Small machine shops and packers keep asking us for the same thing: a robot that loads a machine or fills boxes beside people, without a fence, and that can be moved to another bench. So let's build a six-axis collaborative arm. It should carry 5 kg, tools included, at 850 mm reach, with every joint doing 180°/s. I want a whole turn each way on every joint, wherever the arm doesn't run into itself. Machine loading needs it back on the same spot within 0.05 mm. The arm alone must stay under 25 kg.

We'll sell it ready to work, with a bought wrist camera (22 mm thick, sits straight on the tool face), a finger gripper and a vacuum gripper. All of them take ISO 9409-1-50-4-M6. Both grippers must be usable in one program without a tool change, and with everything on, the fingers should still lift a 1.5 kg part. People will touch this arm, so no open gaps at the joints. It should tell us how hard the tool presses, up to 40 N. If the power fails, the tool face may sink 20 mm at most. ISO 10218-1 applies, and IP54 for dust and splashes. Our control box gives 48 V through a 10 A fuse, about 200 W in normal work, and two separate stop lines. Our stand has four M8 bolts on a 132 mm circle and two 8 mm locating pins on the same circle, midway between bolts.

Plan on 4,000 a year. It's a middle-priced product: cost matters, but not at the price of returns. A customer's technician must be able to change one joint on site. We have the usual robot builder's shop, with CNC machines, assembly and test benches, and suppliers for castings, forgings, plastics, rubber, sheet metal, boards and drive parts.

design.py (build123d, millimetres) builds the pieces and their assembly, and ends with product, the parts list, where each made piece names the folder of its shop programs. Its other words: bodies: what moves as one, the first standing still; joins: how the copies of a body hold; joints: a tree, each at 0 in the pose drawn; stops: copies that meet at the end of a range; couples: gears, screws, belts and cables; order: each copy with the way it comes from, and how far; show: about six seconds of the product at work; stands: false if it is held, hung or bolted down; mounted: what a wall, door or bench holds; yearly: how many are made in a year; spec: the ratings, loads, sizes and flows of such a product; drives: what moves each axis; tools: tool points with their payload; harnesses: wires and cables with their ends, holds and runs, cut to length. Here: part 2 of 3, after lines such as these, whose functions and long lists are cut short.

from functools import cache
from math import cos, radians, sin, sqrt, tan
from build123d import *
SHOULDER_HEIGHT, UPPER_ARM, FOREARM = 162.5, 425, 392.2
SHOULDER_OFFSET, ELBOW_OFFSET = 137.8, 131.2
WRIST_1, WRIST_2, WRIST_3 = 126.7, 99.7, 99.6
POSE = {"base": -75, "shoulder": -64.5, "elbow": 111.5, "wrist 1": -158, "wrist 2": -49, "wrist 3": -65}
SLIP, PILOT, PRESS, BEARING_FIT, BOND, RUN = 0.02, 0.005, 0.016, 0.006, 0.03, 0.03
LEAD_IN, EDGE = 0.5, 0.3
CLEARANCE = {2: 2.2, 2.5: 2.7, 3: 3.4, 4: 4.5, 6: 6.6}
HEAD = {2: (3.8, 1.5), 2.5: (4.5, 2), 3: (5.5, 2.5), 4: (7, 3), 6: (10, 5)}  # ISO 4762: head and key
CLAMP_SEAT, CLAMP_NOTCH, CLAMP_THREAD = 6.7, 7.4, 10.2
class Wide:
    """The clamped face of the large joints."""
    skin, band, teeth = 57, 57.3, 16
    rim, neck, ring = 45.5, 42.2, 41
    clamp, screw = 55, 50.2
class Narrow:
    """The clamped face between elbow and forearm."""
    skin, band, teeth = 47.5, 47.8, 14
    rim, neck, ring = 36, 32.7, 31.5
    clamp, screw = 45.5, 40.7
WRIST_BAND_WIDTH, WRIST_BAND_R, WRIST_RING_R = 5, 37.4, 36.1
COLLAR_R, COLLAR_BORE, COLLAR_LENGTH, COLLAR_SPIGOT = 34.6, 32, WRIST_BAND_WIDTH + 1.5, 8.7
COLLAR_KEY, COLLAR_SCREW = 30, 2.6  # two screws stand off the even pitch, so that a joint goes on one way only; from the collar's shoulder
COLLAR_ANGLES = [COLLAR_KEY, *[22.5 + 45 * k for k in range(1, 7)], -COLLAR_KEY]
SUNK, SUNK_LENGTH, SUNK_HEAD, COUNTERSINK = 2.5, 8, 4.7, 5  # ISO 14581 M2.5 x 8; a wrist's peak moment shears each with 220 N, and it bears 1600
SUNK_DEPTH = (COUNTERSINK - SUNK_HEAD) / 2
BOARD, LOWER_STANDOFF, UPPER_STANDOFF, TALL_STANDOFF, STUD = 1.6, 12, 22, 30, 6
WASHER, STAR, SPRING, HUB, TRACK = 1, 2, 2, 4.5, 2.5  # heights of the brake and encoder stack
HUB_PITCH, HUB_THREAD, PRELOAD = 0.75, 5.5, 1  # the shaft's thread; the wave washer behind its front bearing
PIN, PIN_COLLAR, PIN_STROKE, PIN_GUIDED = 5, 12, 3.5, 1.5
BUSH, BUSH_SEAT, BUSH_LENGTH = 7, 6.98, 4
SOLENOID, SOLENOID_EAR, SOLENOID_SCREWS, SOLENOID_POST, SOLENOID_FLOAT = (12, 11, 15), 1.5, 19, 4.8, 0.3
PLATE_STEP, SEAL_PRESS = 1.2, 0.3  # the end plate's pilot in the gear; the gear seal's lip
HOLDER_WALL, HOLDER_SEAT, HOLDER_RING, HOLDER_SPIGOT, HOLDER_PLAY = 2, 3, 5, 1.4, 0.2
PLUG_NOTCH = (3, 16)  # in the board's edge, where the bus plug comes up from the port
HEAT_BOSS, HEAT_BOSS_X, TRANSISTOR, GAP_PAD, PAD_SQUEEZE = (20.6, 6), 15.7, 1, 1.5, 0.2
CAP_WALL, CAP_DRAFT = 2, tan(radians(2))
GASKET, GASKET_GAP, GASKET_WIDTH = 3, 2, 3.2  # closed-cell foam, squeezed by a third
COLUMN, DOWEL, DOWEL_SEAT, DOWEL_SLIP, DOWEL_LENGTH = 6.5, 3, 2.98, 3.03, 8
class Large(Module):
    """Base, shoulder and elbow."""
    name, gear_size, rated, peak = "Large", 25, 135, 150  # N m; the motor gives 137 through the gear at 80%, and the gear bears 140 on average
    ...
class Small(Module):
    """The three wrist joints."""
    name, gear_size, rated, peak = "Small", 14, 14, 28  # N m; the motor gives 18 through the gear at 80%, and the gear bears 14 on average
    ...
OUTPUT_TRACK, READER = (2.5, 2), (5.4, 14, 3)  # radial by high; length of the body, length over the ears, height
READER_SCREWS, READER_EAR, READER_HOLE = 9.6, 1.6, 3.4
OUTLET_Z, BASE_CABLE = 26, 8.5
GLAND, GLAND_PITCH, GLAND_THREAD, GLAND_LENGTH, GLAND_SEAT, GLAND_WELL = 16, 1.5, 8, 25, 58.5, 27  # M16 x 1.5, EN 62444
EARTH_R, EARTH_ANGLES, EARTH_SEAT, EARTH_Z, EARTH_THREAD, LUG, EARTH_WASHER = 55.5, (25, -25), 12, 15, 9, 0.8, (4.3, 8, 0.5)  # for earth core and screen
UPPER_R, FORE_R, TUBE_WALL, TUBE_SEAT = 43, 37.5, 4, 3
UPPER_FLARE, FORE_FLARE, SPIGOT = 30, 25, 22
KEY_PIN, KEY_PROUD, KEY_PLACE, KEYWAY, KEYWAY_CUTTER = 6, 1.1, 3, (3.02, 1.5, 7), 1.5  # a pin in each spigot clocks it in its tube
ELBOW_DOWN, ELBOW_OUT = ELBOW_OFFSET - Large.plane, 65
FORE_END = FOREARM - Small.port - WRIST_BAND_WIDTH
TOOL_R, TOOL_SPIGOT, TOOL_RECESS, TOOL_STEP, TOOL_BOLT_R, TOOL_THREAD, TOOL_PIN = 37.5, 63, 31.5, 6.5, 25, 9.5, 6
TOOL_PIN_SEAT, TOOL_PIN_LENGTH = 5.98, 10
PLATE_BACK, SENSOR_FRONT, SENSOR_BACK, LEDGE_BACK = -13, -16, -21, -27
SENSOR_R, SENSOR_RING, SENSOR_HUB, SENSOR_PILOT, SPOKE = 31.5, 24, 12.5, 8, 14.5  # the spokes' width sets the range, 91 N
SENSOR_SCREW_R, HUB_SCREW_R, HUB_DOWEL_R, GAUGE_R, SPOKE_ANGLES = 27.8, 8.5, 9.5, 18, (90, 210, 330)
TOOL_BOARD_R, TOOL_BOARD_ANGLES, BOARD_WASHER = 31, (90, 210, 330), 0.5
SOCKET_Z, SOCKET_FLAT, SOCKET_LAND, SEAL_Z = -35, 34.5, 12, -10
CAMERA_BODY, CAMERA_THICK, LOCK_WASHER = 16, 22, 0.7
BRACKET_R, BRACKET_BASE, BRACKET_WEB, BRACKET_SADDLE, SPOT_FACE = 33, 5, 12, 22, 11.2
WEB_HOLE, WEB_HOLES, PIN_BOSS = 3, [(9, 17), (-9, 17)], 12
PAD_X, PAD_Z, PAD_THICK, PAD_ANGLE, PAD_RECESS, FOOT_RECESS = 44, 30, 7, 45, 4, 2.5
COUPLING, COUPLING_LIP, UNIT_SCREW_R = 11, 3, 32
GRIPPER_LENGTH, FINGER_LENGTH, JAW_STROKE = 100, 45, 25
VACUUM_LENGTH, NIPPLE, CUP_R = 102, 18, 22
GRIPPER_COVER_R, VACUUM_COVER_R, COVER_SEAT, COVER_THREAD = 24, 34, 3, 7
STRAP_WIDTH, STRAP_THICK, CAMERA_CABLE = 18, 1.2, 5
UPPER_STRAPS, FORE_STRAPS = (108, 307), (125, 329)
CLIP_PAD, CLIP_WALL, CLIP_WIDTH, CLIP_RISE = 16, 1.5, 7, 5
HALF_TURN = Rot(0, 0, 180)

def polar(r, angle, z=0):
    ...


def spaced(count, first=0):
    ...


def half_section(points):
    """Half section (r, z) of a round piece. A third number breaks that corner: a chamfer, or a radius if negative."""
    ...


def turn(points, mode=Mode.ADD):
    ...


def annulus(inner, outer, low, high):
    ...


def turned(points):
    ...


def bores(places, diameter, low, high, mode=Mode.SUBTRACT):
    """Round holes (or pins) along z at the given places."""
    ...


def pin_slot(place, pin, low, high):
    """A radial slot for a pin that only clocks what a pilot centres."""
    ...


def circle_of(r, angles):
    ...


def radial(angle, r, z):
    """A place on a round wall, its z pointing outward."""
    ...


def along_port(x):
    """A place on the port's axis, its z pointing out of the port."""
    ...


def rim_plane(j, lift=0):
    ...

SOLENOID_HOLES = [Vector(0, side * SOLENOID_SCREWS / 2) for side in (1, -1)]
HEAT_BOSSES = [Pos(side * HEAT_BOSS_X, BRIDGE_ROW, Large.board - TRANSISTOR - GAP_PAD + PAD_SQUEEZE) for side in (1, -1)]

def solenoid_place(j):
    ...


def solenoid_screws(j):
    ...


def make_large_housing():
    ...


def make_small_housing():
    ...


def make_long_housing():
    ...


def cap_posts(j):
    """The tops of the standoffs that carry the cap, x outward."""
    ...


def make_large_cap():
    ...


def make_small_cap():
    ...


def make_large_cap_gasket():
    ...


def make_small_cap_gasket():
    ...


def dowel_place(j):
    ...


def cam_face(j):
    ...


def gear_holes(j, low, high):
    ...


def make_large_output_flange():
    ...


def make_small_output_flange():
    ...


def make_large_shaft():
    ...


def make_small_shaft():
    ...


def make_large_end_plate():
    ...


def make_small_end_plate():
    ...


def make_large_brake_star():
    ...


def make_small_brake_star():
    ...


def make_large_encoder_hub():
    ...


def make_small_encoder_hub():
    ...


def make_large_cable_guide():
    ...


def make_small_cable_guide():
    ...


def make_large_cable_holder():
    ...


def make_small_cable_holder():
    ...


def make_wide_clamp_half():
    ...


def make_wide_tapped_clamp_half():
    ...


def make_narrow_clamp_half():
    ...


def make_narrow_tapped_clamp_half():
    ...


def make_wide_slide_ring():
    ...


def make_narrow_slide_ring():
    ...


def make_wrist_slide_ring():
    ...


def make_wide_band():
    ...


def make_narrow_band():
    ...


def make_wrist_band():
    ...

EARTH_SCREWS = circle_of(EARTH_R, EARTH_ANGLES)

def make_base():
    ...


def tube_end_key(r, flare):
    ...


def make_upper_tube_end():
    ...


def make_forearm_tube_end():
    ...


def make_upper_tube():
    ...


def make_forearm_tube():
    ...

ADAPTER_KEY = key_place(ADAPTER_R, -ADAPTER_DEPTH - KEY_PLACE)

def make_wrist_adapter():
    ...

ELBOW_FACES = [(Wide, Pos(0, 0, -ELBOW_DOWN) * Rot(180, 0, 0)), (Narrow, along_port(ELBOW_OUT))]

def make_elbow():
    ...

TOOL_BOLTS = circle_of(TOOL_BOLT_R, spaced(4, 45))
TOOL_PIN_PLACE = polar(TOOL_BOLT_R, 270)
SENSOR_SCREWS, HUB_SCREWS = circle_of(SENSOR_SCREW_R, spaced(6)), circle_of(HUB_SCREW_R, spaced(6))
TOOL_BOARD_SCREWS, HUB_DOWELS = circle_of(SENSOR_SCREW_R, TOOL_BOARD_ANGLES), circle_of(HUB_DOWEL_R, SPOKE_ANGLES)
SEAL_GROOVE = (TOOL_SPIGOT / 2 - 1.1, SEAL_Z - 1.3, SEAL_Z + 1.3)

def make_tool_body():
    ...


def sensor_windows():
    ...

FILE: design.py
def make_force_sensor():
    with BuildPart() as piece:
        turn([(SENSOR_PILOT / 2, SENSOR_BACK), (SENSOR_R - RUN, SENSOR_BACK, LEAD_IN), (SENSOR_R - RUN, SENSOR_FRONT, EDGE), (SENSOR_PILOT / 2, SENSOR_FRONT, EDGE)])
        extrude(Pos(0, 0, SENSOR_BACK) * sensor_windows(), SENSOR_FRONT - SENSOR_BACK, mode=Mode.SUBTRACT)
        bores(SENSOR_SCREWS, 3, SENSOR_BACK, SENSOR_FRONT)
        bores(HUB_SCREWS, CLEARANCE[3], SENSOR_BACK, SENSOR_FRONT)
        bores(HUB_DOWELS, DOWEL_SLIP, SENSOR_BACK, SENSOR_FRONT)
    return piece.part


FLANGE_FRONT = [(TOOL_SPIGOT / 2 - SLIP, 0, LEAD_IN), (TOOL_RECESS / 2, 0, LEAD_IN), (TOOL_RECESS / 2, -TOOL_STEP), (0, -TOOL_STEP)]
FLANGE_REAR = [(0, SENSOR_FRONT - 3), (SENSOR_PILOT / 2 - SLIP, SENSOR_FRONT - 3, LEAD_IN), (SENSOR_PILOT / 2 - SLIP, SENSOR_FRONT), (SENSOR_HUB, SENSOR_FRONT), (SENSOR_HUB, PLATE_BACK),
               (TOOL_SPIGOT / 2 - SLIP, PLATE_BACK, LEAD_IN)]


def make_tool_flange():
    with BuildPart() as piece:
        turn(FLANGE_REAR + FLANGE_FRONT)
        turn(annulus(SEAL_GROOVE[0], TOOL_R, *SEAL_GROOVE[1:]), Mode.SUBTRACT)
        bores(TOOL_BOLTS, 6, -TOOL_THREAD, 0)
        with Locations(*TOOL_BOLTS):
            Cone(3, 4, 1, align=(Align.CENTER, Align.CENTER, Align.MAX), mode=Mode.SUBTRACT)
        bores([TOOL_PIN_PLACE], TOOL_PIN, -TOOL_STEP, 0)
        with Locations(TOOL_PIN_PLACE):
            Cone(TOOL_PIN / 2, TOOL_PIN / 2 + LEAD_IN, LEAD_IN, align=(Align.CENTER, Align.CENTER, Align.MAX), mode=Mode.SUBTRACT)
        bores(HUB_SCREWS, 3, SENSOR_FRONT, SENSOR_FRONT + STUD)
        bores(HUB_DOWELS, DOWEL_SEAT, SENSOR_FRONT, SENSOR_FRONT + DOWEL_LENGTH / 2 + 0.5)
    return piece.part


# ================================================================ twin bracket
PADS = [Pos(side * PAD_X, 0, PAD_Z) * Rot(0, side * PAD_ANGLE, 0) for side in (1, -1)]
SPARE_PIN_HOLES = circle_of(TOOL_BOLT_R, (0, 90, 180))
PIN_DEPTH = TOOL_PIN_LENGTH / 2 + 0.5


def bracket_casting(stock=0):
    """A round foot with a boss over its pin, a web, and two pads at 45 degrees that repeat the tool face."""
    under = [(PADS[0] * Pos(x, 0, z)).position for x, z in ((TOOL_BOLT_R, -PAD_THICK - 2), (TOOL_BOLT_R, -2), (-TOOL_BOLT_R, -2), (-TOOL_BOLT_R, -PAD_THICK - 2))]
    half = [(BRACKET_R - 4, 2), (BRACKET_R + 6, 2), *[(p.X, p.Z) for p in under], (21, BRACKET_SADDLE + 12), (10, BRACKET_SADDLE)]
    with BuildPart() as casting:
        turn(annulus(0, BRACKET_R, -stock, BRACKET_BASE))
        with BuildSketch(Plane.XZ):
            Polygon(*half, *[(-x, z) for x, z in half[::-1]], align=None)
        extrude(amount=BRACKET_WEB / 2, both=True)
        with BuildSketch(Plane.XZ) as boss:
            Polygon((-PIN_BOSS / 2 - 2, BRACKET_BASE - 1), (PIN_BOSS / 2 + 2, BRACKET_BASE - 1), (PIN_BOSS / 2 - 2, PIN_BOSS), (2 - PIN_BOSS / 2, PIN_BOSS), align=None)
            fillet(boss.vertices().group_by(Axis.Y)[-1], PIN_BOSS / 2)
        extrude(amount=BRACKET_R - 1.5)
        with BuildSketch(*[pad * Pos(0, 0, stock) for pad in PADS]):
            Circle(TOOL_SPIGOT / 2 - SLIP + stock)
        extrude(amount=-PAD_THICK - stock)
    return casting.part


def make_twin_bracket():
    with BuildPart() as piece:
        add(bracket_casting())
        chamfer([piece.edges().filter_by(GeomType.CIRCLE).sort_by(lambda e: (e.arc_center - pad.position).length)[0] for pad in PADS], LEAD_IN)
        bores([TOOL_PIN_PLACE], TOOL_PIN_SEAT, 0, PIN_DEPTH)
        bores(TOOL_BOLTS, CLEARANCE[6], 0, BRACKET_BASE)
        bores(TOOL_BOLTS, SPOT_FACE, BRACKET_BASE, 2 * PAD_Z)
        bores([Vector()], TOOL_RECESS, 0, FOOT_RECESS)
        with BuildSketch(Plane.XZ):
            with Locations(*WEB_HOLES):
                Circle(WEB_HOLE / 2)
        extrude(amount=BRACKET_WEB / 2, both=True, mode=Mode.SUBTRACT)
        with BuildSketch(*PADS):
            with Locations(*TOOL_BOLTS):
                Circle(3)
        extrude(amount=-PAD_THICK, mode=Mode.SUBTRACT)
        with BuildSketch(*PADS):
            with Locations(TOOL_PIN_PLACE):
                Circle(TOOL_PIN_SEAT / 2)
            with Locations(*SPARE_PIN_HOLES):
                Circle(TOOL_PIN / 2)
        extrude(amount=-PIN_DEPTH, mode=Mode.SUBTRACT)
        with BuildSketch(*PADS):
            Circle(TOOL_RECESS / 2)
        extrude(amount=-PAD_RECESS, mode=Mode.SUBTRACT)
    return piece.part


# ================================================================ circuit boards
GAUGE_HOLE, TIE_HOLE, TIE_R, TIE_ANGLE = 8.5, 3, 10, 30
TIE_HOLES = [polar(TIE_R, TIE_ANGLE) + polar(3.5, TIE_ANGLE + side) for side in (90, -90)]
TOOL_PINS = {"TOOL_A": "white", "TOOL_B": "brown", "IN_1": "green", "IN_0": "yellow", "+24V": "grey", "OUT_1": "pink", "OUT_0": "blue", "GND": "red"}  # M8, 8 pins, IEC 61076-2-104
BUS_PINS = {  # in two rows; GND lies between the supply and the two stop lines, and the data pair side by side at the far end
    Large: ["+48V", "+48V", "GND", "ENABLE", "BUS_A", "+48V", "GND", "GND", "RUN", "BUS_B"],
    Small: ["+48V", "GND", "ENABLE", "BUS_A", "+48V", "GND", "RUN", "BUS_B"], "tool": ["+48V", "GND", "BUS_A", "BUS_B"]}
FUSED_PINS = {n: f"FUSED_{n}" for n, net in enumerate(BUS_PINS[Small], 1) if net == "+48V"}  # on a wrist board's outgoing socket
MOTOR_PINS = {Large: list("UUVVWW"), Small: list("UVW")}
GAUGE_PINS = [["+2V5", "GND", f"BEND_{n}P", f"BEND_{n}N", f"SHEAR_{n}N", f"SHEAR_{n}P"] for n in (1, 2, 3)]
PLUGS = {  # x, y and turn of the sockets that the harnesses end on
    Large: {"port": (30, -13, 0), "shaft": (-1, -23, 90), "motor": (0, 24, 0), "brake": (-33, -20, 0), "encoder": (-13, -38, 0)},
    Small: {"port": (26, 2, 0), "shaft": (-16, 0, 0), "motor": (0, 19, 90), "brake": (8.3, -31.4, 0), "encoder": (-17, -12, 0)},
    "tool": {"bus": (23.4, 13.5, TIE_ANGLE - 90), "socket": (-5, -16, 0), "gauges": [(7, 21, 270), (-16, -20, 0), (13, -21, 0)]}}


def drive_board(j):
    """The wires pass its flats, and the bus plug its notch; the flat for the motor's leads lies toward +y."""
    solenoid = Rot(0, 0, -j.board_turn) * solenoid_place(j)
    with BuildPart() as piece:
        with BuildSketch():
            Circle(j.board_r)
            with PolarLocations(j.board_flat, len(j.post_angles), 90):
                Rectangle(j.r, 2 * j.r, align=(Align.MIN, Align.CENTER), mode=Mode.SUBTRACT)
            with PolarLocations(j.notch, 1, -j.board_turn):
                RectangleRounded(j.r, PLUG_NOTCH[1], 1.5, align=(Align.MIN, Align.CENTER), mode=Mode.SUBTRACT)
        extrude(amount=BOARD)
        bores([Vector()], j.guide + 2 * HOLDER_SPIGOT + 0.2, 0, BOARD)
        bores([polar(j.holder_screw, -j.board_turn)], 2.4, 0, BOARD)
        bores(circle_of(j.post_r, [a - j.board_turn for a in j.post_angles]), 3.2, 0, BOARD)
        bores([solenoid.position], PIN_COLLAR + 0.4, 0, BOARD)
        bores([(solenoid * Pos(p)).position for p in SOLENOID_HOLES], 2 + 2 * SOLENOID_FLOAT, 0, BOARD)
    return piece.part


def make_large_drive_board():
    return drive_board(Large)


def make_small_drive_board():
    return drive_board(Small)


def make_tool_board():
    with BuildPart() as piece:
        turn(annulus(0, TOOL_BOARD_R, 0, BOARD))
        bores(TOOL_BOARD_SCREWS, CLEARANCE[2.5], 0, BOARD)
        bores(circle_of(GAUGE_R, SPOKE_ANGLES), GAUGE_HOLE, 0, BOARD)
        bores(TIE_HOLES, TIE_HOLE, 0, BOARD)
    return piece.part


# ================================================================ bought parts of a module
def race_z(j):
    return (j.race_face + j.flex_rim - 1.5) / 2


def race_groove(j, side):
    """The vee that the crossed rollers run in: side 1 in the outer ring, -1 in the inner."""
    depth, gap = j.roller / sqrt(2) + RUN, 0.4
    return [(j.race_r + side * gap, race_z(j) - depth + gap), (j.race_r + side * depth, race_z(j)), (j.race_r + side * gap, race_z(j) + depth - gap)]


def seal_r(j):
    return j.gear_screw_r - j.screw - 0.5


def reader_screws(j):
    return [polar(j.gear_screw_r - 0.7, j.reader_angle) + polar(side * READER_SCREWS / 2, j.reader_angle + 90) for side in (1, -1)]


def make_gear_outer_ring(j):
    with BuildPart() as piece:
        turn([(j.gear_r - SLIP, j.flex_rim), (j.gear_r - SLIP, j.outer_face, EDGE), (seal_r(j), j.outer_face), (seal_r(j), j.race_face - 0.5), (j.race_r + 0.4, j.race_face - 0.5),
              *race_groove(j, 1), (j.race_r + 0.4, j.flex_rim - 0.8), (j.race_r + 2, j.flex_rim - 0.8), (j.race_r + 2, j.flex_rim)])
        gear_holes(j, j.outer_face, j.flex_rim)
        bores(reader_screws(j), 2, j.outer_face, j.outer_face + 4)
    return piece.part


def make_gear_output_ring(j):
    """The step up to the seal's land is the shoulder for the encoder ring."""
    top = j.flex_rim - 1.5
    with BuildPart() as piece:
        turn([(j.pitch_r, j.face), (j.output_r - PILOT, j.face, EDGE), (j.output_r - PILOT, j.track_seat), (j.seal_land, j.track_seat), *race_groove(j, -1), (j.seal_land, top),
              (j.pitch_r + 1, top), (j.pitch_r + 1, j.race_face), (j.pitch_r, j.race_face)])
        bores(circle_of(j.flange_screw_r, spaced(j.flange_screws)), j.screw, j.face, j.face + 8)
        pin_slot(dowel_place(j), DOWEL, j.face, j.face + DOWEL_LENGTH / 2 + 0.5)
    return piece.part


def make_roller_set(j):
    with BuildPart() as piece:
        turn(annulus(j.race_r - 0.2, j.race_r + 0.2, race_z(j) - 0.6, race_z(j) + 0.6))
        with Locations(*[Rot(0, 0, a) * Pos(j.race_r, 0, race_z(j)) * Rot(0, 45 if k % 2 else -45, 0) for k, a in enumerate(spaced(j.rollers, 180 / j.rollers))]):
            Cylinder(j.roller / 2, j.roller - 0.2)
    return piece.part


def make_flexspline(j):
    outer, wall, rim, floor = j.pitch_r - RUN, 0.5, j.race_r + 0.4, j.flex_rim + 0.6  # round, and without its 200 teeth
    with BuildPart() as piece:
        turn([(outer - wall, cam_face(j)), (outer, cam_face(j)), (outer, floor), (rim, floor), (rim, j.flex_rim), (j.gear_r - SLIP, j.flex_rim), (j.gear_r - SLIP, j.plate), (rim, j.plate),
              (rim, floor + wall), (outer - wall, floor + wall)])
        gear_holes(j, j.flex_rim, j.plate)
    return piece.part


def make_wave_generator(j):
    outer, low, high = j.pitch_r - 0.5 - 2 * RUN, cam_face(j), j.race_face
    ball = j.pitch_r / 5
    with BuildPart() as piece:
        turn(annulus(j.cam_bore / 2, outer - 0.8 - ball + EDGE, low, high))
        with Locations(*[polar(outer - 0.8 - ball / 2, a, (low + high) / 2) for a in spaced(j.balls, 180 / j.balls)]):
            Sphere(ball / 2)
        turn(annulus(outer - 0.8 - EDGE, outer, low + 0.5, high - 0.5))
    return piece.part


def make_gear_seal(j):
    low, high, land = j.outer_face + 0.5, j.race_face - 0.5, j.seal_land
    return turned([(seal_r(j), low), (seal_r(j), high), (seal_r(j) - 0.8, high), (seal_r(j) - 0.8, low + 1), (land + 1.4, low + 1), (land + 0.8, high - 0.5), (land - SEAL_PRESS, high - 1),
                   (land + 0.6, low)])


def make_o_ring(bore, cord):
    with BuildPart() as piece:
        Torus((bore + cord) / 2, cord / 2)
    return piece.part


def gear_o_ring(j):
    return round(2 * j.race_r + 1.6), 1


def make_stator(j):
    low, high = j.stack
    bore, back = j.rotor_r + 0.5, j.stator_r - 2.2
    with BuildPart() as piece:
        turn([(bore, low), (j.stator_r - BOND, low), (j.stator_r - BOND, high, EDGE), (bore, high)])
        with BuildSketch(Plane.XY.offset(low - j.turns)):
            with PolarLocations((bore + back) / 2, 18, j.lead_angle):
                Trapezoid(back * 0.32, back - bore - 1, 80, rotation=90)
        extrude(amount=high - low + 2 * j.turns)
    return piece.part


def make_rotor(j):
    low, high = j.stack
    with BuildPart() as piece:
        turn(annulus(j.rotor_bore / 2, j.rotor_r, low - 1, high + 1))
        with BuildSketch(Plane.XY.offset(low - 1)):
            with PolarLocations(j.rotor_r, 16):
                Rectangle(j.rotor_r / 5, j.rotor_r / 20)
        extrude(amount=high - low + 2, mode=Mode.SUBTRACT)
    return piece.part


def raceway(size, play=0):
    """The inner ring's outside with its deep groove. Balls and seals are drawn as one with the outer ring"""
    bore, outside, width = size
    land, groove = (bore / 2 + share * (outside - bore) + play for share in (0.16, 0.1))
    return [(land, 0), (land, width / 3 + play), (groove, width / 3 + play), (groove, 2 * width / 3 - play), (land, 2 * width / 3 - play), (land, width)]


def make_bearing_inner(size):
    bore, _, width = size
    return turned([(bore / 2, 0, EDGE), *raceway(size), (bore / 2, width, EDGE)])


def make_bearing_outer(size):
    _, outside, width = size
    return turned([(outside / 2, 0, EDGE), (outside / 2, width, EDGE), *raceway(size, RUN)[::-1]])


def make_friction_washer(j):
    return turned(annulus(j.brake_bore / 2 + 0.1, j.brake_bore / 2 + 3, 0, WASHER))


def make_wave_spring(j):
    return turned(annulus(j.brake_bore / 2 + 0.5, j.brake_bore / 2 + 3, 0, SPRING))  # the room that its waves take as fitted


def make_preload_washer(j):
    return turned(annulus(j.front[1] / 2 - 2.6, j.front[1] / 2 - 0.2, 0, PRELOAD))  # the room that its waves take as fitted


def snap_ring(j, inner):
    with BuildPart() as piece:
        revolve(half_section(annulus(inner, inner + j.snap_width, 0, j.snap)), Axis.Z, 335)
    return piece.part


def make_shaft_snap_ring(j):
    return snap_ring(j, j.shaft_groove / 2)


def make_bore_snap_ring(j):
    return snap_ring(j, j.bore_groove / 2 - j.snap_width)


def make_motor_encoder_ring(j):
    return turned(annulus(j.track_r - 3, j.track_r, 0, TRACK))


def make_output_encoder_ring(j):
    """It is pushed home against its shoulder; the chamfer leads it on and takes up the spare glue."""
    bore, outer, low = j.output_r + SLIP, j.output_r + OUTPUT_TRACK[0], j.track_seat - OUTPUT_TRACK[1]
    return turned([(bore, low, EDGE), (outer, low), (outer, j.track_seat), (bore, j.track_seat, EDGE)])


def make_encoder_reader(j):
    with BuildPart() as piece:
        turn(annulus(j.output_r + OUTPUT_TRACK[0] + 0.4, j.gear_r - 0.5, j.outer_face - READER[2], j.outer_face))
        with Locations(Rot(0, 0, j.reader_angle) * Pos(j.gear_r, 0, j.outer_face)):
            Box(j.gear_r, READER[1], 10, mode=Mode.INTERSECT)
        with Locations(Rot(0, 0, j.reader_angle) * Pos(j.gear_r, 0, j.outer_face - READER_EAR)), GridLocations(0, READER[0] + READER[1], 1, 2):
            Box(j.gear_r, READER[1], READER[2], align=(Align.CENTER, Align.CENTER, Align.MAX), mode=Mode.SUBTRACT)
        bores(reader_screws(j), CLEARANCE[2], j.outer_face - READER[2], j.outer_face)
    return piece.part


PLUNGER_DEPTH = 11


def make_brake_solenoid():
    """It floats on its screws, which are tightened while the pin stands in its bush."""
    with BuildPart() as piece:
        with BuildSketch():
            RectangleRounded(SOLENOID[0], SOLENOID_SCREWS + 5, 2)
        extrude(amount=SOLENOID_EAR)
        with BuildSketch():
            RectangleRounded(*SOLENOID[:2], 2)
        extrude(amount=SOLENOID[2])
        bores([Vector()], PIN, 0, PLUNGER_DEPTH)
        bores(SOLENOID_HOLES, 2 + 2 * SOLENOID_FLOAT, 0, SOLENOID_EAR)
    return piece.part


def make_brake_pin():
    """Plunger and catch, lifted; zero is the solenoid's face."""
    deck = -BOARD - LOWER_STANDOFF
    pin, low, high = PIN / 2 - RUN, deck + PIN_STROKE, deck + PIN_STROKE + 2.5
    return turned([(0, deck - PIN_GUIDED), (pin, deck - PIN_GUIDED, EDGE), (pin, low, -EDGE), (PIN_COLLAR / 2, low), (PIN_COLLAR / 2, high), (pin, high, -EDGE), (pin, PLUNGER_DEPTH), (0, PLUNGER_DEPTH)])


def make_brake_bush():
    return turned([(PIN / 2, -BUSH_LENGTH), (BUSH / 2, -BUSH_LENGTH, EDGE), (BUSH / 2, 0), (PIN / 2, 0, EDGE)])


def make_gap_pad():
    with BuildPart() as piece:
        with BuildSketch():
            RectangleRounded(*HEAT_BOSS, 2)
        extrude(amount=GAP_PAD)
    return piece.part


# ================================================================ fasteners
def key_socket(across, top, depth):
    with BuildSketch(Plane.XY.offset(top)) as hexagon:
        RegularPolygon(across / 2, 6, major_radius=False)
    extrude(hexagon.sketch, -depth, mode=Mode.SUBTRACT)


@cache
def make_cap_screw(d, length):
    head, key = HEAD[d]
    with BuildPart() as piece:
        turn([(0, -length), (d / 2, -length, 0.12 * d), (d / 2, 0), (head / 2, 0), (head / 2, d, 0.1 * d), (0, d)])
        key_socket(key, d, 0.55 * d)
    return piece.part


def make_button_screw(length):
    with BuildPart() as piece:
        turn([(0, -length), (1.5, -length, 0.36), (1.5, 0), (2.85, 0), (2.85, 0.3), (2.2, 1.2), (1.3, 1.65), (0, 1.65)])
        key_socket(2, 1.65, 1.1)
    return piece.part


def make_sunk_screw():
    with BuildPart() as piece:
        turn([(0, -SUNK_LENGTH), (SUNK / 2, -SUNK_LENGTH, 0.12 * SUNK), (SUNK / 2, (SUNK - SUNK_HEAD) / 2), (SUNK_HEAD / 2, 0), (0, 0)])
        key_socket(1.7, 0, 0.8)
    return piece.part


def make_tapping_screw():
    return turned([(0, -6.5), (0.2, -6.5), (1.1, -4.7), (1.1, 0), (2.1, 0), (2.1, 1.1), (1.4, 1.8), (0, 1.8)])


def make_standoff(length):
    with BuildPart() as piece:
        with BuildSketch():
            RegularPolygon(2.5, 6, major_radius=False, rotation=30)
        extrude(amount=length)
        bores([Vector()], 3, -STUD, 0, Mode.ADD)
        bores([Vector()], 3, length - STUD - 1, length)
    return piece.part


def make_dowel(d=DOWEL, length=DOWEL_LENGTH):
    return turned([(0, 0), (d / 2, 0, d / 10), (d / 2, length, d / 10), (0, length)])


# ================================================================ bought fittings and tools
def make_cable_gland():
    with BuildPart() as piece:
        turn([(0, -GLAND_THREAD), (GLAND / 2, -GLAND_THREAD, LEAD_IN), (GLAND / 2, 0), (7.6, 0), (7.6, 5.5), (9.4, 5.5), (9.4, GLAND_LENGTH, -4), (0, GLAND_LENGTH)])
        for low, height in ((0, 3.5), (5.5, 14.5)):
            with BuildSketch(Plane.XY.offset(low)):
                RegularPolygon(9.5, 6, major_radius=False)
            extrude(amount=height)
        bores([Vector()], BASE_CABLE, -GLAND_THREAD, GLAND_LENGTH)
    return piece.part


GAUGE = (10, 6, 0.6)


def make_strain_gauge():
    """Two full bridges on one carrier. That for bending has two grids at each root of the spoke, 8 apart, which strain opposite ways; that for shear lies in the middle."""
    with BuildPart() as piece:
        Box(*GAUGE, align=(Align.CENTER, Align.CENTER, Align.MAX))
    return piece.part


def make_lock_washer(bore, outside, thick):
    with BuildPart() as piece:
        turn(annulus(bore / 2, outside / 2, 0, thick))
        with PolarLocations(outside / 2, 12):
            Box(2, 0.6, 2 * thick, mode=Mode.SUBTRACT)
    return piece.part


def make_tool_socket():
    return turned([(0, -6), (4, -6), (4, 0), (5, 0), (5, 2), (4, 2), (4, 9), (2.8, 9), (2.8, 4), (0, 4)])


PLUG_OUTLETS = [Pos(0, side * 4, 18) * along_port(20) for side in (1, -1)]


def make_tool_plug():
    """An angled M8 plug, moulded over the splices of two leads; each leaves along x through a relief of its own."""
    with BuildPart() as piece:
        turn([(4, 3), (5.5, 3), (5.5, 12), (5, 12), (5, 24, -2), (0, 24), (0, 9), (4, 9)])
        with BuildSketch(Plane.XY.offset(PLUG_OUTLETS[0].position.Z)):
            Polygon((0, -4), (9, -7.5), (14, -7.5), (14, 7.5), (9, 7.5), (0, 4), align=None)
        extrude(amount=3.5, both=True)
        with BuildSketch(*PLUG_OUTLETS):
            Circle(2.75)
        extrude(amount=-6)
    return piece.part


CAMERA_OUTLET, CAMERA_RELIEF, RELIEF_COILS, RELIEF_WIRE = radial(220, TOOL_R - 1, 7), 62, 36, 1.3
CAMERA_SEAMS = [(TOOL_R, -1), (TOOL_R - 3, CAMERA_BODY)]


def make_wrist_camera():
    with BuildPart() as piece:
        turn([(0, 0), (TOOL_SPIGOT / 2, 0), (TOOL_SPIGOT / 2, -5), (TOOL_R, -5, 1), (TOOL_R, CAMERA_BODY, 1), (TOOL_SPIGOT / 2, CAMERA_BODY), (TOOL_SPIGOT / 2, CAMERA_THICK, LEAD_IN),
              (TOOL_RECESS / 2 - SLIP, CAMERA_THICK), (TOOL_RECESS / 2 - SLIP, CAMERA_THICK + 2, LEAD_IN), (0, CAMERA_THICK + 2)])
        for r, z in CAMERA_SEAMS:
            turn(annulus(r - EDGE, r + EDGE, z - EDGE, z + EDGE), Mode.SUBTRACT)
        with BuildSketch(Plane.YZ):
            Polygon((33, -4), (50, -4), (52, CAMERA_BODY - 9), (38, CAMERA_BODY - 1), (33, CAMERA_BODY - 1), align=None)
        extrude(amount=17, both=True)
        lens_face = Plane((0, 45, CAMERA_BODY - 5), x_dir=(1, 0, 0), z_dir=(0, 4, 7))
        with BuildSketch(lens_face):  # lens and two lamps
            Circle(4)
            with Locations((11, 0), (-11, 0)):
                Circle(3)
        extrude(amount=-1, mode=Mode.SUBTRACT)
        add(CAMERA_OUTLET * turned([(0, 0), (7, 0), (7, 7, 1), (0, 7)]))
        bores(TOOL_BOLTS, CLEARANCE[6], 0, CAMERA_THICK)
        bores([TOOL_PIN_PLACE], TOOL_PIN - 2 * SLIP, -5, 0, Mode.ADD)
        pin_slot(TOOL_PIN_PLACE, TOOL_PIN, CAMERA_THICK - PIN_DEPTH, CAMERA_THICK)
    return piece.part


def make_camera_relief():
    root, tip = Vector(3.6, 7), Vector(3, CAMERA_RELIEF)
    with BuildPart() as piece:  # a close-wound spring, its coils drawn as rings
        with BuildSketch(Plane.XZ):
            Polygon((0, root.Y), root, tip, (0, tip.Y), align=None)
            with Locations(*[root + (tip - root) * (n + 0.5) / RELIEF_COILS for n in range(RELIEF_COILS)]):
                Circle(RELIEF_WIRE / 2)
        revolve(axis=Axis.Z)
    return piece.part


UNIT_SCREWS = circle_of(UNIT_SCREW_R, (65, 115, 245, 295))
COUPLING_OUTLET = radial(270, TOOL_R - 1, 4)


def make_gripper_coupling():
    with BuildPart() as piece:
        turn([(0, 0), (TOOL_SPIGOT / 2, 0), (TOOL_SPIGOT / 2, -COUPLING_LIP), (TOOL_R, -COUPLING_LIP, 1), (TOOL_R, COUPLING, LEAD_IN), (0, COUPLING)])
        add(COUPLING_OUTLET * turned([(0, 0), (4.5, 0), (3.5, 9), (0, 9)]))
        bores(TOOL_BOLTS, CLEARANCE[6], 0, COUPLING)
        bores(TOOL_BOLTS, HEAD[6][0] + 1, 3.5, COUPLING)
        bores(UNIT_SCREWS, 4, 2, COUPLING)
        pin_slot(TOOL_PIN_PLACE, TOOL_PIN, 0, PIN_DEPTH)
    return piece.part


def unit_screw_ways(length):
    """Clearance holes in a gripper's foot, and the flutes through which their screws are reached."""
    bores(UNIT_SCREWS, CLEARANCE[4], 0, UNIT_FOOT)
    bores(UNIT_SCREWS, HEAD[4][0] + 1, UNIT_FOOT, length)


GRIPPER_COVER, VACUUM_COVER = (circle_of(r, spaced(4, 45)) for r in (GRIPPER_COVER_R, VACUUM_COVER_R))


def cover_holes(places, face):
    bores(places, HEAD[3][0] + 0.5, face - COVER_SEAT, face)
    bores(places, 3, face - COVER_SEAT - COVER_THREAD, face)


UNIT_FOOT, RACK, RACK_TOP, RACK_END, RACK_POST = 23, (40, 11, 8), -2, 34, 8.5
GRIPPER_DRUM, WAIST_R, WAIST = 28, 24.5, (44, 68)
HEAD_OUTLINE = [(36, 14), (27, 25)]  # a quarter of the head's eight faces; the flats let a driver pass to the screws in the foot
HEAD_SHOULDER, HEAD_BEVEL = (39.5, 84), 3
GRIPPER_SEAM, GRIPPER_LAMP = 18, radial(150, TOOL_R, 23)
PINION, PINION_TOP, PINION_LENGTH = 8, -5, 12
JAW_GAP, FINGER_WIDTH, FINGER_ROOT, FINGER_STEP, FINGER_TIP = 0.5, 27, 5, (19, 23), (6, 21)
FINGER_PLATE, FINGER_FOOT = 4, 23
RACK_SCREWS = [Pos(x, 5, JAW_GAP + FINGER_PLATE) for x in (15, 22)]
FINGER_SCREWS = [Pos(0, side * 7, 12) * along_port(RACK_END) for side in (1, -1)]

def make_gripper_body():
    """A round foot, a straight waist, and a flare into an eight-sided head in which the racks run."""
    middle, half = sum(WAIST) / 2, [*HEAD_OUTLINE, *[(-x, y) for x, y in HEAD_OUTLINE[::-1]]]
    with BuildPart() as piece:
        with BuildSketch():
            Polygon(*half, *[(-x, -y) for x, y in half], align=None)
        extrude(amount=GRIPPER_LENGTH)
        chamfer(piece.edges().group_by(Axis.Z)[-1], HEAD_BEVEL)
        turn([(0, middle), (WAIST_R, middle), (WAIST_R, WAIST[1], -16), HEAD_SHOULDER, (HEAD_SHOULDER[0], GRIPPER_LENGTH), (0, GRIPPER_LENGTH)], Mode.INTERSECT)
        turn([(0, 0), (TOOL_R, 0, LEAD_IN), (TOOL_R, GRIPPER_DRUM, -4), (WAIST_R, WAIST[0], -6), (WAIST_R, middle), (0, middle)])
        turn(annulus(TOOL_R - EDGE, TOOL_R + EDGE, GRIPPER_SEAM - EDGE, GRIPPER_SEAM + EDGE), Mode.SUBTRACT)
        with BuildSketch(GRIPPER_LAMP):
            SlotOverall(8, 4, rotation=90)
        extrude(amount=0.8, both=True)
        unit_screw_ways(WAIST[0])
        cover_holes(GRIPPER_COVER, GRIPPER_LENGTH)
        with BuildSketch(Plane.YZ):
            with Locations((0, GRIPPER_LENGTH + RACK_TOP - RACK[2] / 2)):
                Rectangle(2 * RACK[1] + 0.3, RACK[2] + 0.1)
            with Locations((0, GRIPPER_LENGTH)):
                Rectangle(2 * (JAW_GAP + RACK_POST) + 0.3, 6)
        extrude(amount=RACK_END, both=True, mode=Mode.SUBTRACT)
        bores([Vector()], PINION + 2 * RUN, GRIPPER_LENGTH + PINION_TOP - PINION_LENGTH, GRIPPER_LENGTH)
    return piece.part


def make_gripper_pinion():
    return turned(annulus(0, PINION / 2, PINION_TOP - PINION_LENGTH, PINION_TOP - 0.1))


def finger_threads(screws):
    add([place * turned(annulus(0, SUNK / 2, -FINGER_PLATE - FINGER_ROOT, -FINGER_PLATE)) for place in screws], mode=Mode.SUBTRACT)


def make_gripper_jaw():
    """The rack, open, with the post that carries its finger holder; zero is the middle of the gripper's front."""
    length, width, height = RACK  # without its teeth
    with BuildPart() as piece:
        with Locations((RACK_END, JAW_GAP, RACK_TOP)):
            Box(length, width - 0.4, height, align=(Align.MAX, Align.MIN, Align.MAX))
            Box(FINGER_FOOT, RACK_POST, JAW_GAP - RACK_TOP, align=(Align.MAX, Align.MIN, Align.MIN))
        with Locations((0, 0, PINION_TOP)):
            Box(2 * length, PINION + 2 * RUN, height, align=(Align.CENTER, Align.CENTER, Align.MAX), mode=Mode.SUBTRACT)
        finger_threads(RACK_SCREWS)
    return piece.part


def make_finger_holder():
    """A bright angle plate. Its foot is half as wide as its plate, so that the two feet pass each other as the fingers close."""
    half, top, hole = FINGER_WIDTH / 2, JAW_GAP + FINGER_PLATE, CLEARANCE[SUNK] / 2
    with BuildPart() as piece:
        with BuildSketch(Plane.YZ.offset(RACK_END)):
            Polygon((JAW_GAP, top), (half, top), (half, FINGER_STEP[0]), (-half, FINGER_STEP[0]), (-half, top + JAW_GAP), (JAW_GAP, top + JAW_GAP), align=None)
        extrude(amount=-FINGER_PLATE)
        with Locations((RACK_END, JAW_GAP, JAW_GAP)):
            Box(FINGER_FOOT, half - JAW_GAP, FINGER_PLATE, align=(Align.MAX, Align.MIN, Align.MIN))
        chamfer([e for e in piece.edges().filter_by(Axis.Z).group_by(Axis.X)[-1] if e.length > FINGER_PLATE], LEAD_IN)
        countersunk = turned([(0, -FINGER_PLATE), (hole, -FINGER_PLATE), (hole, hole - COUNTERSINK / 2), (COUNTERSINK / 2, 0), (0, 0)])
        add([place * countersunk for place in RACK_SCREWS + FINGER_SCREWS], mode=Mode.SUBTRACT)
    return piece.part


def make_gripper_finger():
    """Its root lies on the holder's plate, its step on that plate's end, and its tip is narrower and thinner."""
    start, (thick, wide) = 2 * JAW_GAP + FINGER_PLATE, FINGER_TIP
    with BuildPart() as piece:
        with BuildSketch(Plane.XZ):
            Polygon((JAW_STROKE, start), (JAW_STROKE + FINGER_ROOT, start), (JAW_STROKE + FINGER_ROOT, FINGER_STEP[0]), (RACK_END, FINGER_STEP[0]), (RACK_END, FINGER_STEP[1] - 1),
                    (RACK_END - 1, FINGER_STEP[1]), (JAW_STROKE, FINGER_STEP[1]), align=None)
        extrude(amount=FINGER_WIDTH / 2, both=True)
        with BuildSketch(Plane.YZ.offset(JAW_STROKE)) as tip:
            with Locations((0, FINGER_STEP[1])):
                Rectangle(wide, FINGER_LENGTH - FINGER_STEP[1], align=(Align.CENTER, Align.MIN))
            fillet(tip.vertices().group_by(Axis.Y)[-1], 2)
        extrude(amount=thick)
        finger_threads(FINGER_SCREWS)
    return piece.part


VACUUM_BODY, VENT_PITCH, VENT_PAD, VACUUM_FLUTE, FLUTE_PITCH = 66, 24, (14, 2), (42, 3), 10
VENT_PLACE = radial(180, VACUUM_BODY / 2 + VENT_PAD[1], 38)
VENTS = [VENT_PLACE * Pos(0, side * VENT_PITCH / 2, 0) for side in (-1, 1)]


def make_vacuum_gripper():
    with BuildPart() as piece:
        turn([(0, 0), (TOOL_R, 0, LEAD_IN), (TOOL_R, 30, 2), (0, 30)])
        with BuildSketch(Plane.XY.offset(26)):
            RectangleRounded(VACUUM_BODY, VACUUM_BODY, 16)
        extrude(amount=VACUUM_LENGTH - 36)
        with BuildSketch(Plane.XY.offset(VACUUM_LENGTH - 10)):
            RectangleRounded(70, 70, 17)
        extrude(amount=10)
        chamfer(piece.faces().sort_by(Axis.Z)[-1].edges(), 2)
        turn(annulus(0, 19, VACUUM_LENGTH, VACUUM_LENGTH + 3))
        with BuildSketch(VENT_PLACE):
            SlotCenterToCenter(VENT_PITCH, VENT_PAD[0], rotation=90)
        extrude(amount=-VENT_PAD[1])
        with BuildSketch(radial(180, VACUUM_BODY / 2, 69)):
            with GridLocations(0, FLUTE_PITCH, 1, 3):
                SlotOverall(*VACUUM_FLUTE)
        extrude(amount=-1, mode=Mode.SUBTRACT)
        unit_screw_ways(VACUUM_LENGTH)
        cover_holes(VACUUM_COVER, VACUUM_LENGTH)
        bores([Vector()], 13.2, VACUUM_LENGTH - 7, VACUUM_LENGTH + 3)  # G1/4
    return piece.part


def make_vacuum_silencer():
    return turned([(0, 0), (5.5, 0), (5.5, 8, -3), (0, 8)])


def make_cup_nipple():
    with BuildPart() as piece:
        turn([(3, -8), (6.6, -8), (6.6, 0), (5, 0), (5, NIPPLE), (3, NIPPLE)])
        with BuildSketch():
            RegularPolygon(9.5, 6, major_radius=False)
            Circle(3, mode=Mode.SUBTRACT)
        extrude(amount=NIPPLE - 6)
    return piece.part


def make_suction_cup():
    return turned([(5, 0), (11, 0), (11, 9), (CUP_R - 2, 14, -1), (13, 19), (CUP_R, 24), (CUP_R, 28), (CUP_R - 2, 28), (10, 19.5), (15, 14), (5, 10)])


def make_strap(r):
    """Hook-and-loop tape round a tube and the cable that lies on its +x side."""
    with BuildPart() as piece:
        with BuildSketch():
            for grow, mode in ((STRAP_THICK, Mode.ADD), (0, Mode.SUBTRACT)):
                big, small, apart = r + grow, CAMERA_CABLE / 2 + 0.1 + grow, r + CAMERA_CABLE / 2 + 0.1
                c = (big - small) / apart
                s = sqrt(1 - c * c)
                with BuildLine():
                    ThreePointArc((big * c, big * s), (-big, 0), (big * c, -big * s))
                    Line((big * c, -big * s), (apart + small * c, -small * s))
                    ThreePointArc((apart + small * c, -small * s), (apart + small, 0), (apart + small * c, small * s))
                    Line((apart + small * c, small * s), (big * c, big * s))
                make_face(mode=mode)
        extrude(amount=STRAP_WIDTH / 2, both=True)
    return piece.part


def make_cable_clip(r):
    """A round pad that sticks to the side of a joint's housing, and the eye that grips the camera's cable."""
    eye = r + CLIP_RISE
    with BuildPart() as piece:
        with BuildSketch(Plane.YZ):
            Circle(CLIP_PAD / 2)
        extrude(amount=eye)
        Cylinder(r + CLIP_WALL, 2 * CLIP_PAD, rotation=(0, 0, 180), mode=Mode.INTERSECT)
        with BuildSketch():  # its hinge and latch are left off
            with Locations((eye - CAMERA_CABLE / 2, 0)):
                SlotCenterToCenter(CAMERA_CABLE, CAMERA_CABLE + 2 * CLIP_WALL)
        extrude(amount=CLIP_WIDTH / 2, both=True)
        bores([Vector(eye, 0)], CAMERA_CABLE, -CLIP_WIDTH / 2, CLIP_WIDTH / 2)
        Cylinder(r, 2 * CLIP_PAD, rotation=(0, 0, 180), mode=Mode.SUBTRACT)
    return piece.part


# ================================================================ where everything stands
def next_wrist(output, distance):
    """A wrist housing whose port faces this output."""
    return output * Pos(0, 0, -distance) * Rot(0, -90, 0)


BASE = Rot(0, 0, 90 - POSE["base"])
OUT_1 = BASE * Pos(0, 0, SHOULDER_HEIGHT)
J1 = OUT_1 * Rot(0, 0, 180 + POSE["base"])
OUT_2 = J1 * along_port(SHOULDER_OFFSET)
J2 = OUT_2 * Rot(0, 0, 90 + POSE["shoulder"])
J3 = J2 * Pos(UPPER_ARM, 0, 0) * Rot(0, 0, 180)
ELBOW = J3 * Pos(0, 0, -ELBOW_OFFSET) * Rot(0, 0, 180 + POSE["elbow"]) * Rot(180, 0, 0)
OUT_3 = ELBOW * ELBOW_FACES[0][1] * Pos(0, 0, Large.plane)
J4 = ELBOW * Pos(FOREARM, 0, 0) * Rot(0, 0, 180)
OUT_4 = J4 * Rot(0, 0, 90 - POSE["wrist 1"])
J5 = next_wrist(OUT_4, WRIST_1)
OUT_5 = J5 * Rot(0, 0, 180 - POSE["wrist 2"])
J6 = next_wrist(OUT_5, WRIST_2)
OUT_6 = J6 * Rot(0, 0, -POSE["wrist 3"])
TOOL = OUT_6 * Pos(0, 0, -WRIST_3) * Rot(180, 0, 0)
SIZES, HOUSINGS, OUTPUTS = [Large] * 3 + [Small] * 3, [J1, J2, J3, J4, J5, J6], [OUT_1, OUT_2, OUT_3, OUT_4, OUT_5, OUT_6]
LARGE, SMALL, LARGE_OUT, SMALL_OUT = HOUSINGS[:3], HOUSINGS[3:], OUTPUTS[:3], OUTPUTS[3:]
WIDE_FACES = [OUT_1 * Pos(0, 0, -Large.plane), *[f * along_port(Large.plane) for f in LARGE], OUT_3 * Pos(0, 0, -Large.plane)]
NARROW_FACE = ELBOW * along_port(ELBOW_OUT)
WRIST_FACES = [J4 * along_port(Small.port + WRIST_BAND_WIDTH / 2), *[f * Pos(0, 0, -Small.mouth - WRIST_BAND_WIDTH / 2) * HALF_TURN for f in SMALL_OUT]]
ADAPTER = ELBOW * along_port(FORE_END)
KEYS = [*[face * tube_end_key(UPPER_R, UPPER_FLARE) for face in WIDE_FACES[2:4]], NARROW_FACE * tube_end_key(FORE_R, FORE_FLARE), ADAPTER * ADAPTER_KEY]
TOOL_BOARD = TOOL * Pos(0, 0, LEDGE_BACK - BOARD_WASHER) * Rot(0, 180, 0)
SOCKET = TOOL * radial(270, SOCKET_FLAT, SOCKET_Z)
BRACKET = TOOL * Pos(0, 0, CAMERA_THICK)
COUPLINGS = [BRACKET * pad for pad in PADS]
GRIPPER, VACUUM = (place * Pos(0, 0, COUPLING) for place in COUPLINGS)
JAWS = [GRIPPER * Pos(0, 0, GRIPPER_LENGTH) * turned_by for turned_by in (Location(), HALF_TURN)]
STRAPS = [*[J2 * along_port(s) * Rot(0, 0, a) for s, a in zip(UPPER_STRAPS, (200, 170))], *[ELBOW * along_port(s) * Rot(0, 0, a) for s, a in zip(FORE_STRAPS, (105, -45))]]
BASE_CLIP, WRIST_CLIP = J1 * Pos(0, 0, -30) * Rot(0, 0, 150), J6 * Rot(0, 0, 95)
DOWN = Rot(180, 0, 0)


def copies(piece, frames, places=(Location(),)):
    return [frame * place * piece for frame in frames for place in places]


def at(points, z, flip=Location()):
    return [Pos(p.X, p.Y, z) * flip for p in points]


def up(*heights):
    return [Pos(0, 0, z) for z in heights]


def in_modules(piece, places, frames=HOUSINGS):
    """Copies of a piece that all six modules share; places gives its spots for a size of module."""
    return [frame * place * piece for j, frame in zip(SIZES, frames) for place in places(j)]


def posts(j, z, lengths=(UPPER_STANDOFF, TALL_STANDOFF)):
    return [Rot(0, 0, a) * Pos(j.post_r, 0, z) for a, length in j.standoffs.items() if length in lengths]


def gasket_place(j):
    return rim_plane(j).location * Pos(GASKET_GAP / 2 * tan(radians(j.slant)), 0)


def board_place(j):
    return Pos(0, 0, j.board) * Rot(0, 0, j.board_turn)


def gear_screw_places(j):
    return at(circle_of(j.gear_screw_r, j.gear_screws), j.outer_face, DOWN)


def flange_screw_places(j):
    return at(circle_of(j.flange_screw_r, spaced(j.flange_screws)), j.face - j.flange_grip, DOWN)


def clamp_screw_places(c):
    return [Pos(side * c.screw, CLAMP_SEAT, 0) * Rot(-90, 0, 0) for side in (1, -1)]


if __name__ == "__main__":
    assembly = Compound(children=[
        BASE * make_base(),  # Base-1
        BASE * radial(0, GLAND_SEAT, OUTLET_Z) * make_cable_gland(),  # Cable gland-1
        *copies(make_lock_washer(*EARTH_WASHER), [BASE], at(EARTH_SCREWS, EARTH_Z - LUG, DOWN)),  # Earth washer
        *copies(make_cap_screw(4, 8), [BASE], at(EARTH_SCREWS, EARTH_Z - LUG - EARTH_WASHER[2], DOWN)),  # Earth screw
        *copies(make_large_housing(), LARGE),  # Large housing
        *copies(make_small_housing(), [J4, J6]),  # Small housing
        J5 * make_long_housing(),  # Long housing-1
        *copies(make_large_cap(), LARGE),  # Large cap
        *copies(make_large_cap_gasket(), LARGE, [gasket_place(Large)]),  # Large cap gasket
        *copies(make_stator(Large), LARGE),  # Large stator
        *copies(make_rotor(Large), LARGE),  # Large rotor
        *copies(make_large_shaft(), LARGE),  # Large shaft
        *copies(make_gear_outer_ring(Large), LARGE),  # Large gear outer ring
        *copies(make_roller_set(Large), LARGE),  # Large crossed rollers
        *copies(make_gear_output_ring(Large), LARGE_OUT),  # Large gear output ring
        *copies(make_flexspline(Large), LARGE),  # Large flexspline
        *copies(make_wave_generator(Large), LARGE),  # Large wave generator
        *copies(make_gear_seal(Large), LARGE),  # Large gear seal
        *copies(make_o_ring(*gear_o_ring(Large)), LARGE, up(Large.flex_rim - 0.4)),  # Large gear O-ring
        *copies(make_large_end_plate(), LARGE),  # Large end plate
        *copies(make_bearing_inner(Large.rear), LARGE, up(Large.rear_z)),  # Large rear bearing inner
        *copies(make_bearing_outer(Large.rear), LARGE, up(Large.rear_z)),  # Large rear bearing outer
        *copies(make_bore_snap_ring(Large), LARGE, up(Large.rear_z - Large.snap)),  # Large bore snap ring
        *copies(make_shaft_snap_ring(Large), LARGE, up(Large.rear_top)),  # Large shaft snap ring
        *copies(make_preload_washer(Large), LARGE_OUT, up(Large.front_z - PRELOAD)),  # Large preload washer
        *copies(make_bearing_inner(Large.front), LARGE, up(Large.front_z)),  # Large front bearing inner
        *copies(make_bearing_outer(Large.front), LARGE_OUT, up(Large.front_z)),  # Large front bearing outer
        *copies(make_cap_screw(Large.screw, Large.gear_screw_length), LARGE, gear_screw_places(Large)),  # Large gear screw
        *copies(make_output_encoder_ring(Large), LARGE_OUT),  # Large output encoder ring
        *copies(make_encoder_reader(Large), LARGE),  # Large output encoder reader
        *copies(make_large_output_flange(), LARGE_OUT),  # Large output flange
        *copies(make_cap_screw(Large.screw, Large.flange_screw_length), LARGE_OUT, flange_screw_places(Large)),  # Large flange screw
        *copies(make_large_cable_guide(), LARGE_OUT),  # Large cable guide
        *copies(make_friction_washer(Large), LARGE, up(Large.star - WASHER, Large.star + STAR)),  # Large friction washer
        *copies(make_large_brake_star(), LARGE, up(Large.star)),  # Large brake star
        *copies(make_wave_spring(Large), LARGE, up(Large.hub - SPRING)),  # Large wave spring
        *copies(make_large_encoder_hub(), LARGE, up(Large.hub)),  # Large encoder hub
        *copies(make_motor_encoder_ring(Large), LARGE, up(Large.hub + HUB - TRACK)),  # Large motor encoder ring
        *copies(make_large_drive_board(), LARGE, [board_place(Large)]),  # Large drive board
        *copies(make_large_cable_holder(), LARGE, up(Large.board + BOARD)),  # Large cable holder
        *copies(make_gap_pad(), LARGE, HEAT_BOSSES),  # Gap pad
        *copies(make_small_cap(), SMALL),  # Small cap
        *copies(make_small_cap_gasket(), SMALL, [gasket_place(Small)]),  # Small cap gasket
        *copies(make_stator(Small), SMALL),  # Small stator
        *copies(make_rotor(Small), SMALL),  # Small rotor
        *copies(make_small_shaft(), SMALL),  # Small shaft
        *copies(make_gear_outer_ring(Small), SMALL),  # Small gear outer ring
        *copies(make_roller_set(Small), SMALL),  # Small crossed rollers
        *copies(make_gear_output_ring(Small), SMALL_OUT),  # Small gear output ring
        *copies(make_flexspline(Small), SMALL),  # Small flexspline
        *copies(make_wave_generator(Small), SMALL),  # Small wave generator
        *copies(make_gear_seal(Small), SMALL),  # Small gear seal
        *copies(make_o_ring(*gear_o_ring(Small)), SMALL, up(Small.flex_rim - 0.4)),  # Small gear O-ring
        *copies(make_small_end_plate(), SMALL),  # Small end plate
        *copies(make_bearing_inner(Small.rear), SMALL, up(Small.rear_z)),  # Small rear bearing inner
        *copies(make_bearing_outer(Small.rear), SMALL, up(Small.rear_z)),  # Small rear bearing outer
        *copies(make_bore_snap_ring(Small), SMALL, up(Small.rear_z - Small.snap)),  # Small bore snap ring
        *copies(make_shaft_snap_ring(Small), SMALL, up(Small.rear_top)),  # Small shaft snap ring
        *copies(make_preload_washer(Small), SMALL_OUT, up(Small.front_z - PRELOAD)),  # Small preload washer
        *copies(make_bearing_inner(Small.front), SMALL, up(Small.front_z)),  # Small front bearing inner
        *copies(make_bearing_outer(Small.front), SMALL_OUT, up(Small.front_z)),  # Small front bearing outer
        *copies(make_cap_screw(Small.screw, Small.gear_screw_length), SMALL, gear_screw_places(Small)),  # Small gear screw
        *copies(make_output_encoder_ring(Small), SMALL_OUT),  # Small output encoder ring
        *copies(make_encoder_reader(Small), SMALL),  # Small output encoder reader
        *copies(make_small_output_flange(), SMALL_OUT),  # Small output flange
        *copies(make_cap_screw(Small.screw, Small.flange_screw_length), SMALL_OUT, flange_screw_places(Small)),  # Small flange screw
        *copies(make_small_cable_guide(), SMALL_OUT),  # Small cable guide
        *copies(make_friction_washer(Small), SMALL, up(Small.star - WASHER, Small.star + STAR)),  # Small friction washer
        *copies(make_small_brake_star(), SMALL, up(Small.star)),  # Small brake star
        *copies(make_wave_spring(Small), SMALL, up(Small.hub - SPRING)),  # Small wave spring
        *copies(make_small_encoder_hub(), SMALL, up(Small.hub)),  # Small encoder hub
        *copies(make_motor_encoder_ring(Small), SMALL, up(Small.hub + HUB - TRACK)),  # Small motor encoder ring
        *copies(make_small_drive_board(), SMALL, [board_place(Small)]),  # Small drive board
        *copies(make_small_cable_holder(), SMALL, up(Small.board + BOARD)),  # Small cable holder
        *in_modules(make_tapping_screw(), lambda j: [Pos(j.holder_screw, 0, j.board) * DOWN]),  # Holder screw
        *in_modules(make_dowel(), lambda j: at([dowel_place(j)], j.face - DOWEL_LENGTH / 2), OUTPUTS),  # Flange dowel
        *in_modules(make_cap_screw(2, 5), lambda j: at(reader_screws(j), j.outer_face - READER_EAR, DOWN)),  # Reader screw
        *in_modules(make_standoff(LOWER_STANDOFF), lambda j: posts(j, j.deck)),  # Lower standoff
        *in_modules(make_standoff(UPPER_STANDOFF), lambda j: posts(j, j.board + BOARD, [UPPER_STANDOFF])),  # Upper standoff
        *in_modules(make_standoff(TALL_STANDOFF), lambda j: posts(j, j.board + BOARD, [TALL_STANDOFF])),  # Tall standoff
        *in_modules(make_brake_solenoid(), lambda j: [solenoid_place(j)]),  # Brake solenoid
        *in_modules(make_brake_pin(), lambda j: [solenoid_place(j)]),  # Brake pin
        *in_modules(make_brake_bush(), lambda j: at([polar(j.pin_r, j.brake_angle)], j.deck)),  # Brake bush
        *in_modules(make_cap_screw(2, 8), lambda j: at(solenoid_screws(j), j.board + BOARD + SOLENOID_EAR)),  # Solenoid screw
        *in_modules(make_button_screw(8), lambda j: [post * Pos(0, 0, CAP_WALL) for post in cap_posts(j)]),  # Cap screw
        *copies(make_upper_tube_end(), WIDE_FACES[2:4]),  # Upper tube end
        WIDE_FACES[2] * Pos(0, 0, UPPER_FLARE) * make_upper_tube(),  # Upper tube-1
        ELBOW * make_elbow(),  # Elbow-1
        NARROW_FACE * make_forearm_tube_end(),  # Forearm tube end-1
        NARROW_FACE * Pos(0, 0, FORE_FLARE) * make_forearm_tube(),  # Forearm tube-1
        ADAPTER * make_wrist_adapter(),  # Wrist adapter-1
        *copies(make_dowel(DOWEL, KEY_PIN), KEYS, up(KEY_PROUD - KEY_PIN)),  # Key pin
        *copies(make_wide_clamp_half(), WIDE_FACES),  # Wide clamp half
        *copies(make_wide_tapped_clamp_half(), WIDE_FACES, [Rot(0, 0, 180)]),  # Wide tapped clamp half
        NARROW_FACE * make_narrow_clamp_half(),  # Narrow clamp half-1
        NARROW_FACE * Rot(0, 0, 180) * make_narrow_tapped_clamp_half(),  # Narrow tapped clamp half-1
        *copies(make_cap_screw(4, 16), WIDE_FACES, clamp_screw_places(Wide)),  # Clamp screw
        *copies(make_cap_screw(4, 16), [NARROW_FACE], clamp_screw_places(Narrow)),  # Clamp screw
        *copies(make_wide_slide_ring(), WIDE_FACES),  # Wide slide ring
        *copies(make_wide_band(), WIDE_FACES),  # Wide band
        NARROW_FACE * make_narrow_slide_ring(),  # Narrow slide ring-1
        NARROW_FACE * make_narrow_band(),  # Narrow band-1
        *copies(make_sunk_screw(), WRIST_FACES, [radial(a, COLLAR_R - SUNK_DEPTH, COLLAR_SCREW - WRIST_BAND_WIDTH / 2) for a in COLLAR_ANGLES]),  # Collar screw
        *copies(make_wrist_slide_ring(), WRIST_FACES),  # Wrist slide ring
        *copies(make_wrist_band(), WRIST_FACES),  # Wrist band
        TOOL * make_tool_body(),  # Tool body-1
        TOOL * make_force_sensor(),  # Force sensor-1
        TOOL * make_tool_flange(),  # Tool flange-1
        TOOL * Pos(0, 0, SEAL_Z) * make_o_ring(60, 2),  # Tool flange seal-1
        *copies(make_strain_gauge(), [TOOL], [Rot(0, 0, a) * Pos(GAUGE_R, 0, SENSOR_BACK) for a in SPOKE_ANGLES]),  # Strain gauge
        *copies(make_cap_screw(3, 10), [TOOL], at(HUB_SCREWS, SENSOR_BACK, DOWN)),  # Sensor hub screw
        *copies(make_dowel(), [TOOL], at(HUB_DOWELS, SENSOR_FRONT - DOWEL_LENGTH / 2)),  # Sensor dowel
        *copies(make_cap_screw(3, 8), [TOOL], at(SENSOR_SCREWS, LEDGE_BACK + 3, DOWN)),  # Sensor rim screw
        *copies(turned(annulus(1.35, 3, 0, BOARD_WASHER)), [TOOL], at(TOOL_BOARD_SCREWS, LEDGE_BACK, DOWN)),  # Tool board washer
        TOOL_BOARD * make_tool_board(),  # Tool board-1
        *copies(make_cap_screw(2.5, 6), [TOOL_BOARD], at(TOOL_BOARD_SCREWS, BOARD)),  # Tool board screw
        SOCKET * make_tool_socket(),  # Tool socket-1
        SOCKET * make_tool_plug(),  # Tool plug-1
        TOOL * make_wrist_camera(),  # Wrist camera-1
        TOOL * CAMERA_OUTLET * make_camera_relief(),  # Camera cable guard-1
        BRACKET * make_twin_bracket(),  # Twin bracket-1
        *copies(make_dowel(TOOL_PIN, TOOL_PIN_LENGTH), [BRACKET, *COUPLINGS], at([TOOL_PIN_PLACE], -TOOL_PIN_LENGTH / 2)),  # Bracket dowel
        *copies(make_lock_washer(6.4, 11, LOCK_WASHER), [BRACKET], at(TOOL_BOLTS, BRACKET_BASE)),  # Bracket washer
        *copies(make_cap_screw(6, 35), [BRACKET], at(TOOL_BOLTS, BRACKET_BASE + LOCK_WASHER)),  # Bracket screw
        *copies(make_gripper_coupling(), COUPLINGS),  # Gripper coupling
        *copies(make_cap_screw(6, 10), COUPLINGS, at(TOOL_BOLTS, 3.5)),  # Coupling screw
        GRIPPER * make_gripper_body(),  # Gripper body-1
        *copies(make_gripper_jaw(), JAWS),  # Gripper jaw
        *copies(make_finger_holder(), JAWS),  # Finger holder
        *copies(make_gripper_finger(), JAWS),  # Gripper finger
        *copies(make_sunk_screw(), JAWS, [place * Pos(0, 0, -SUNK_DEPTH) for place in RACK_SCREWS]),  # Rack screw
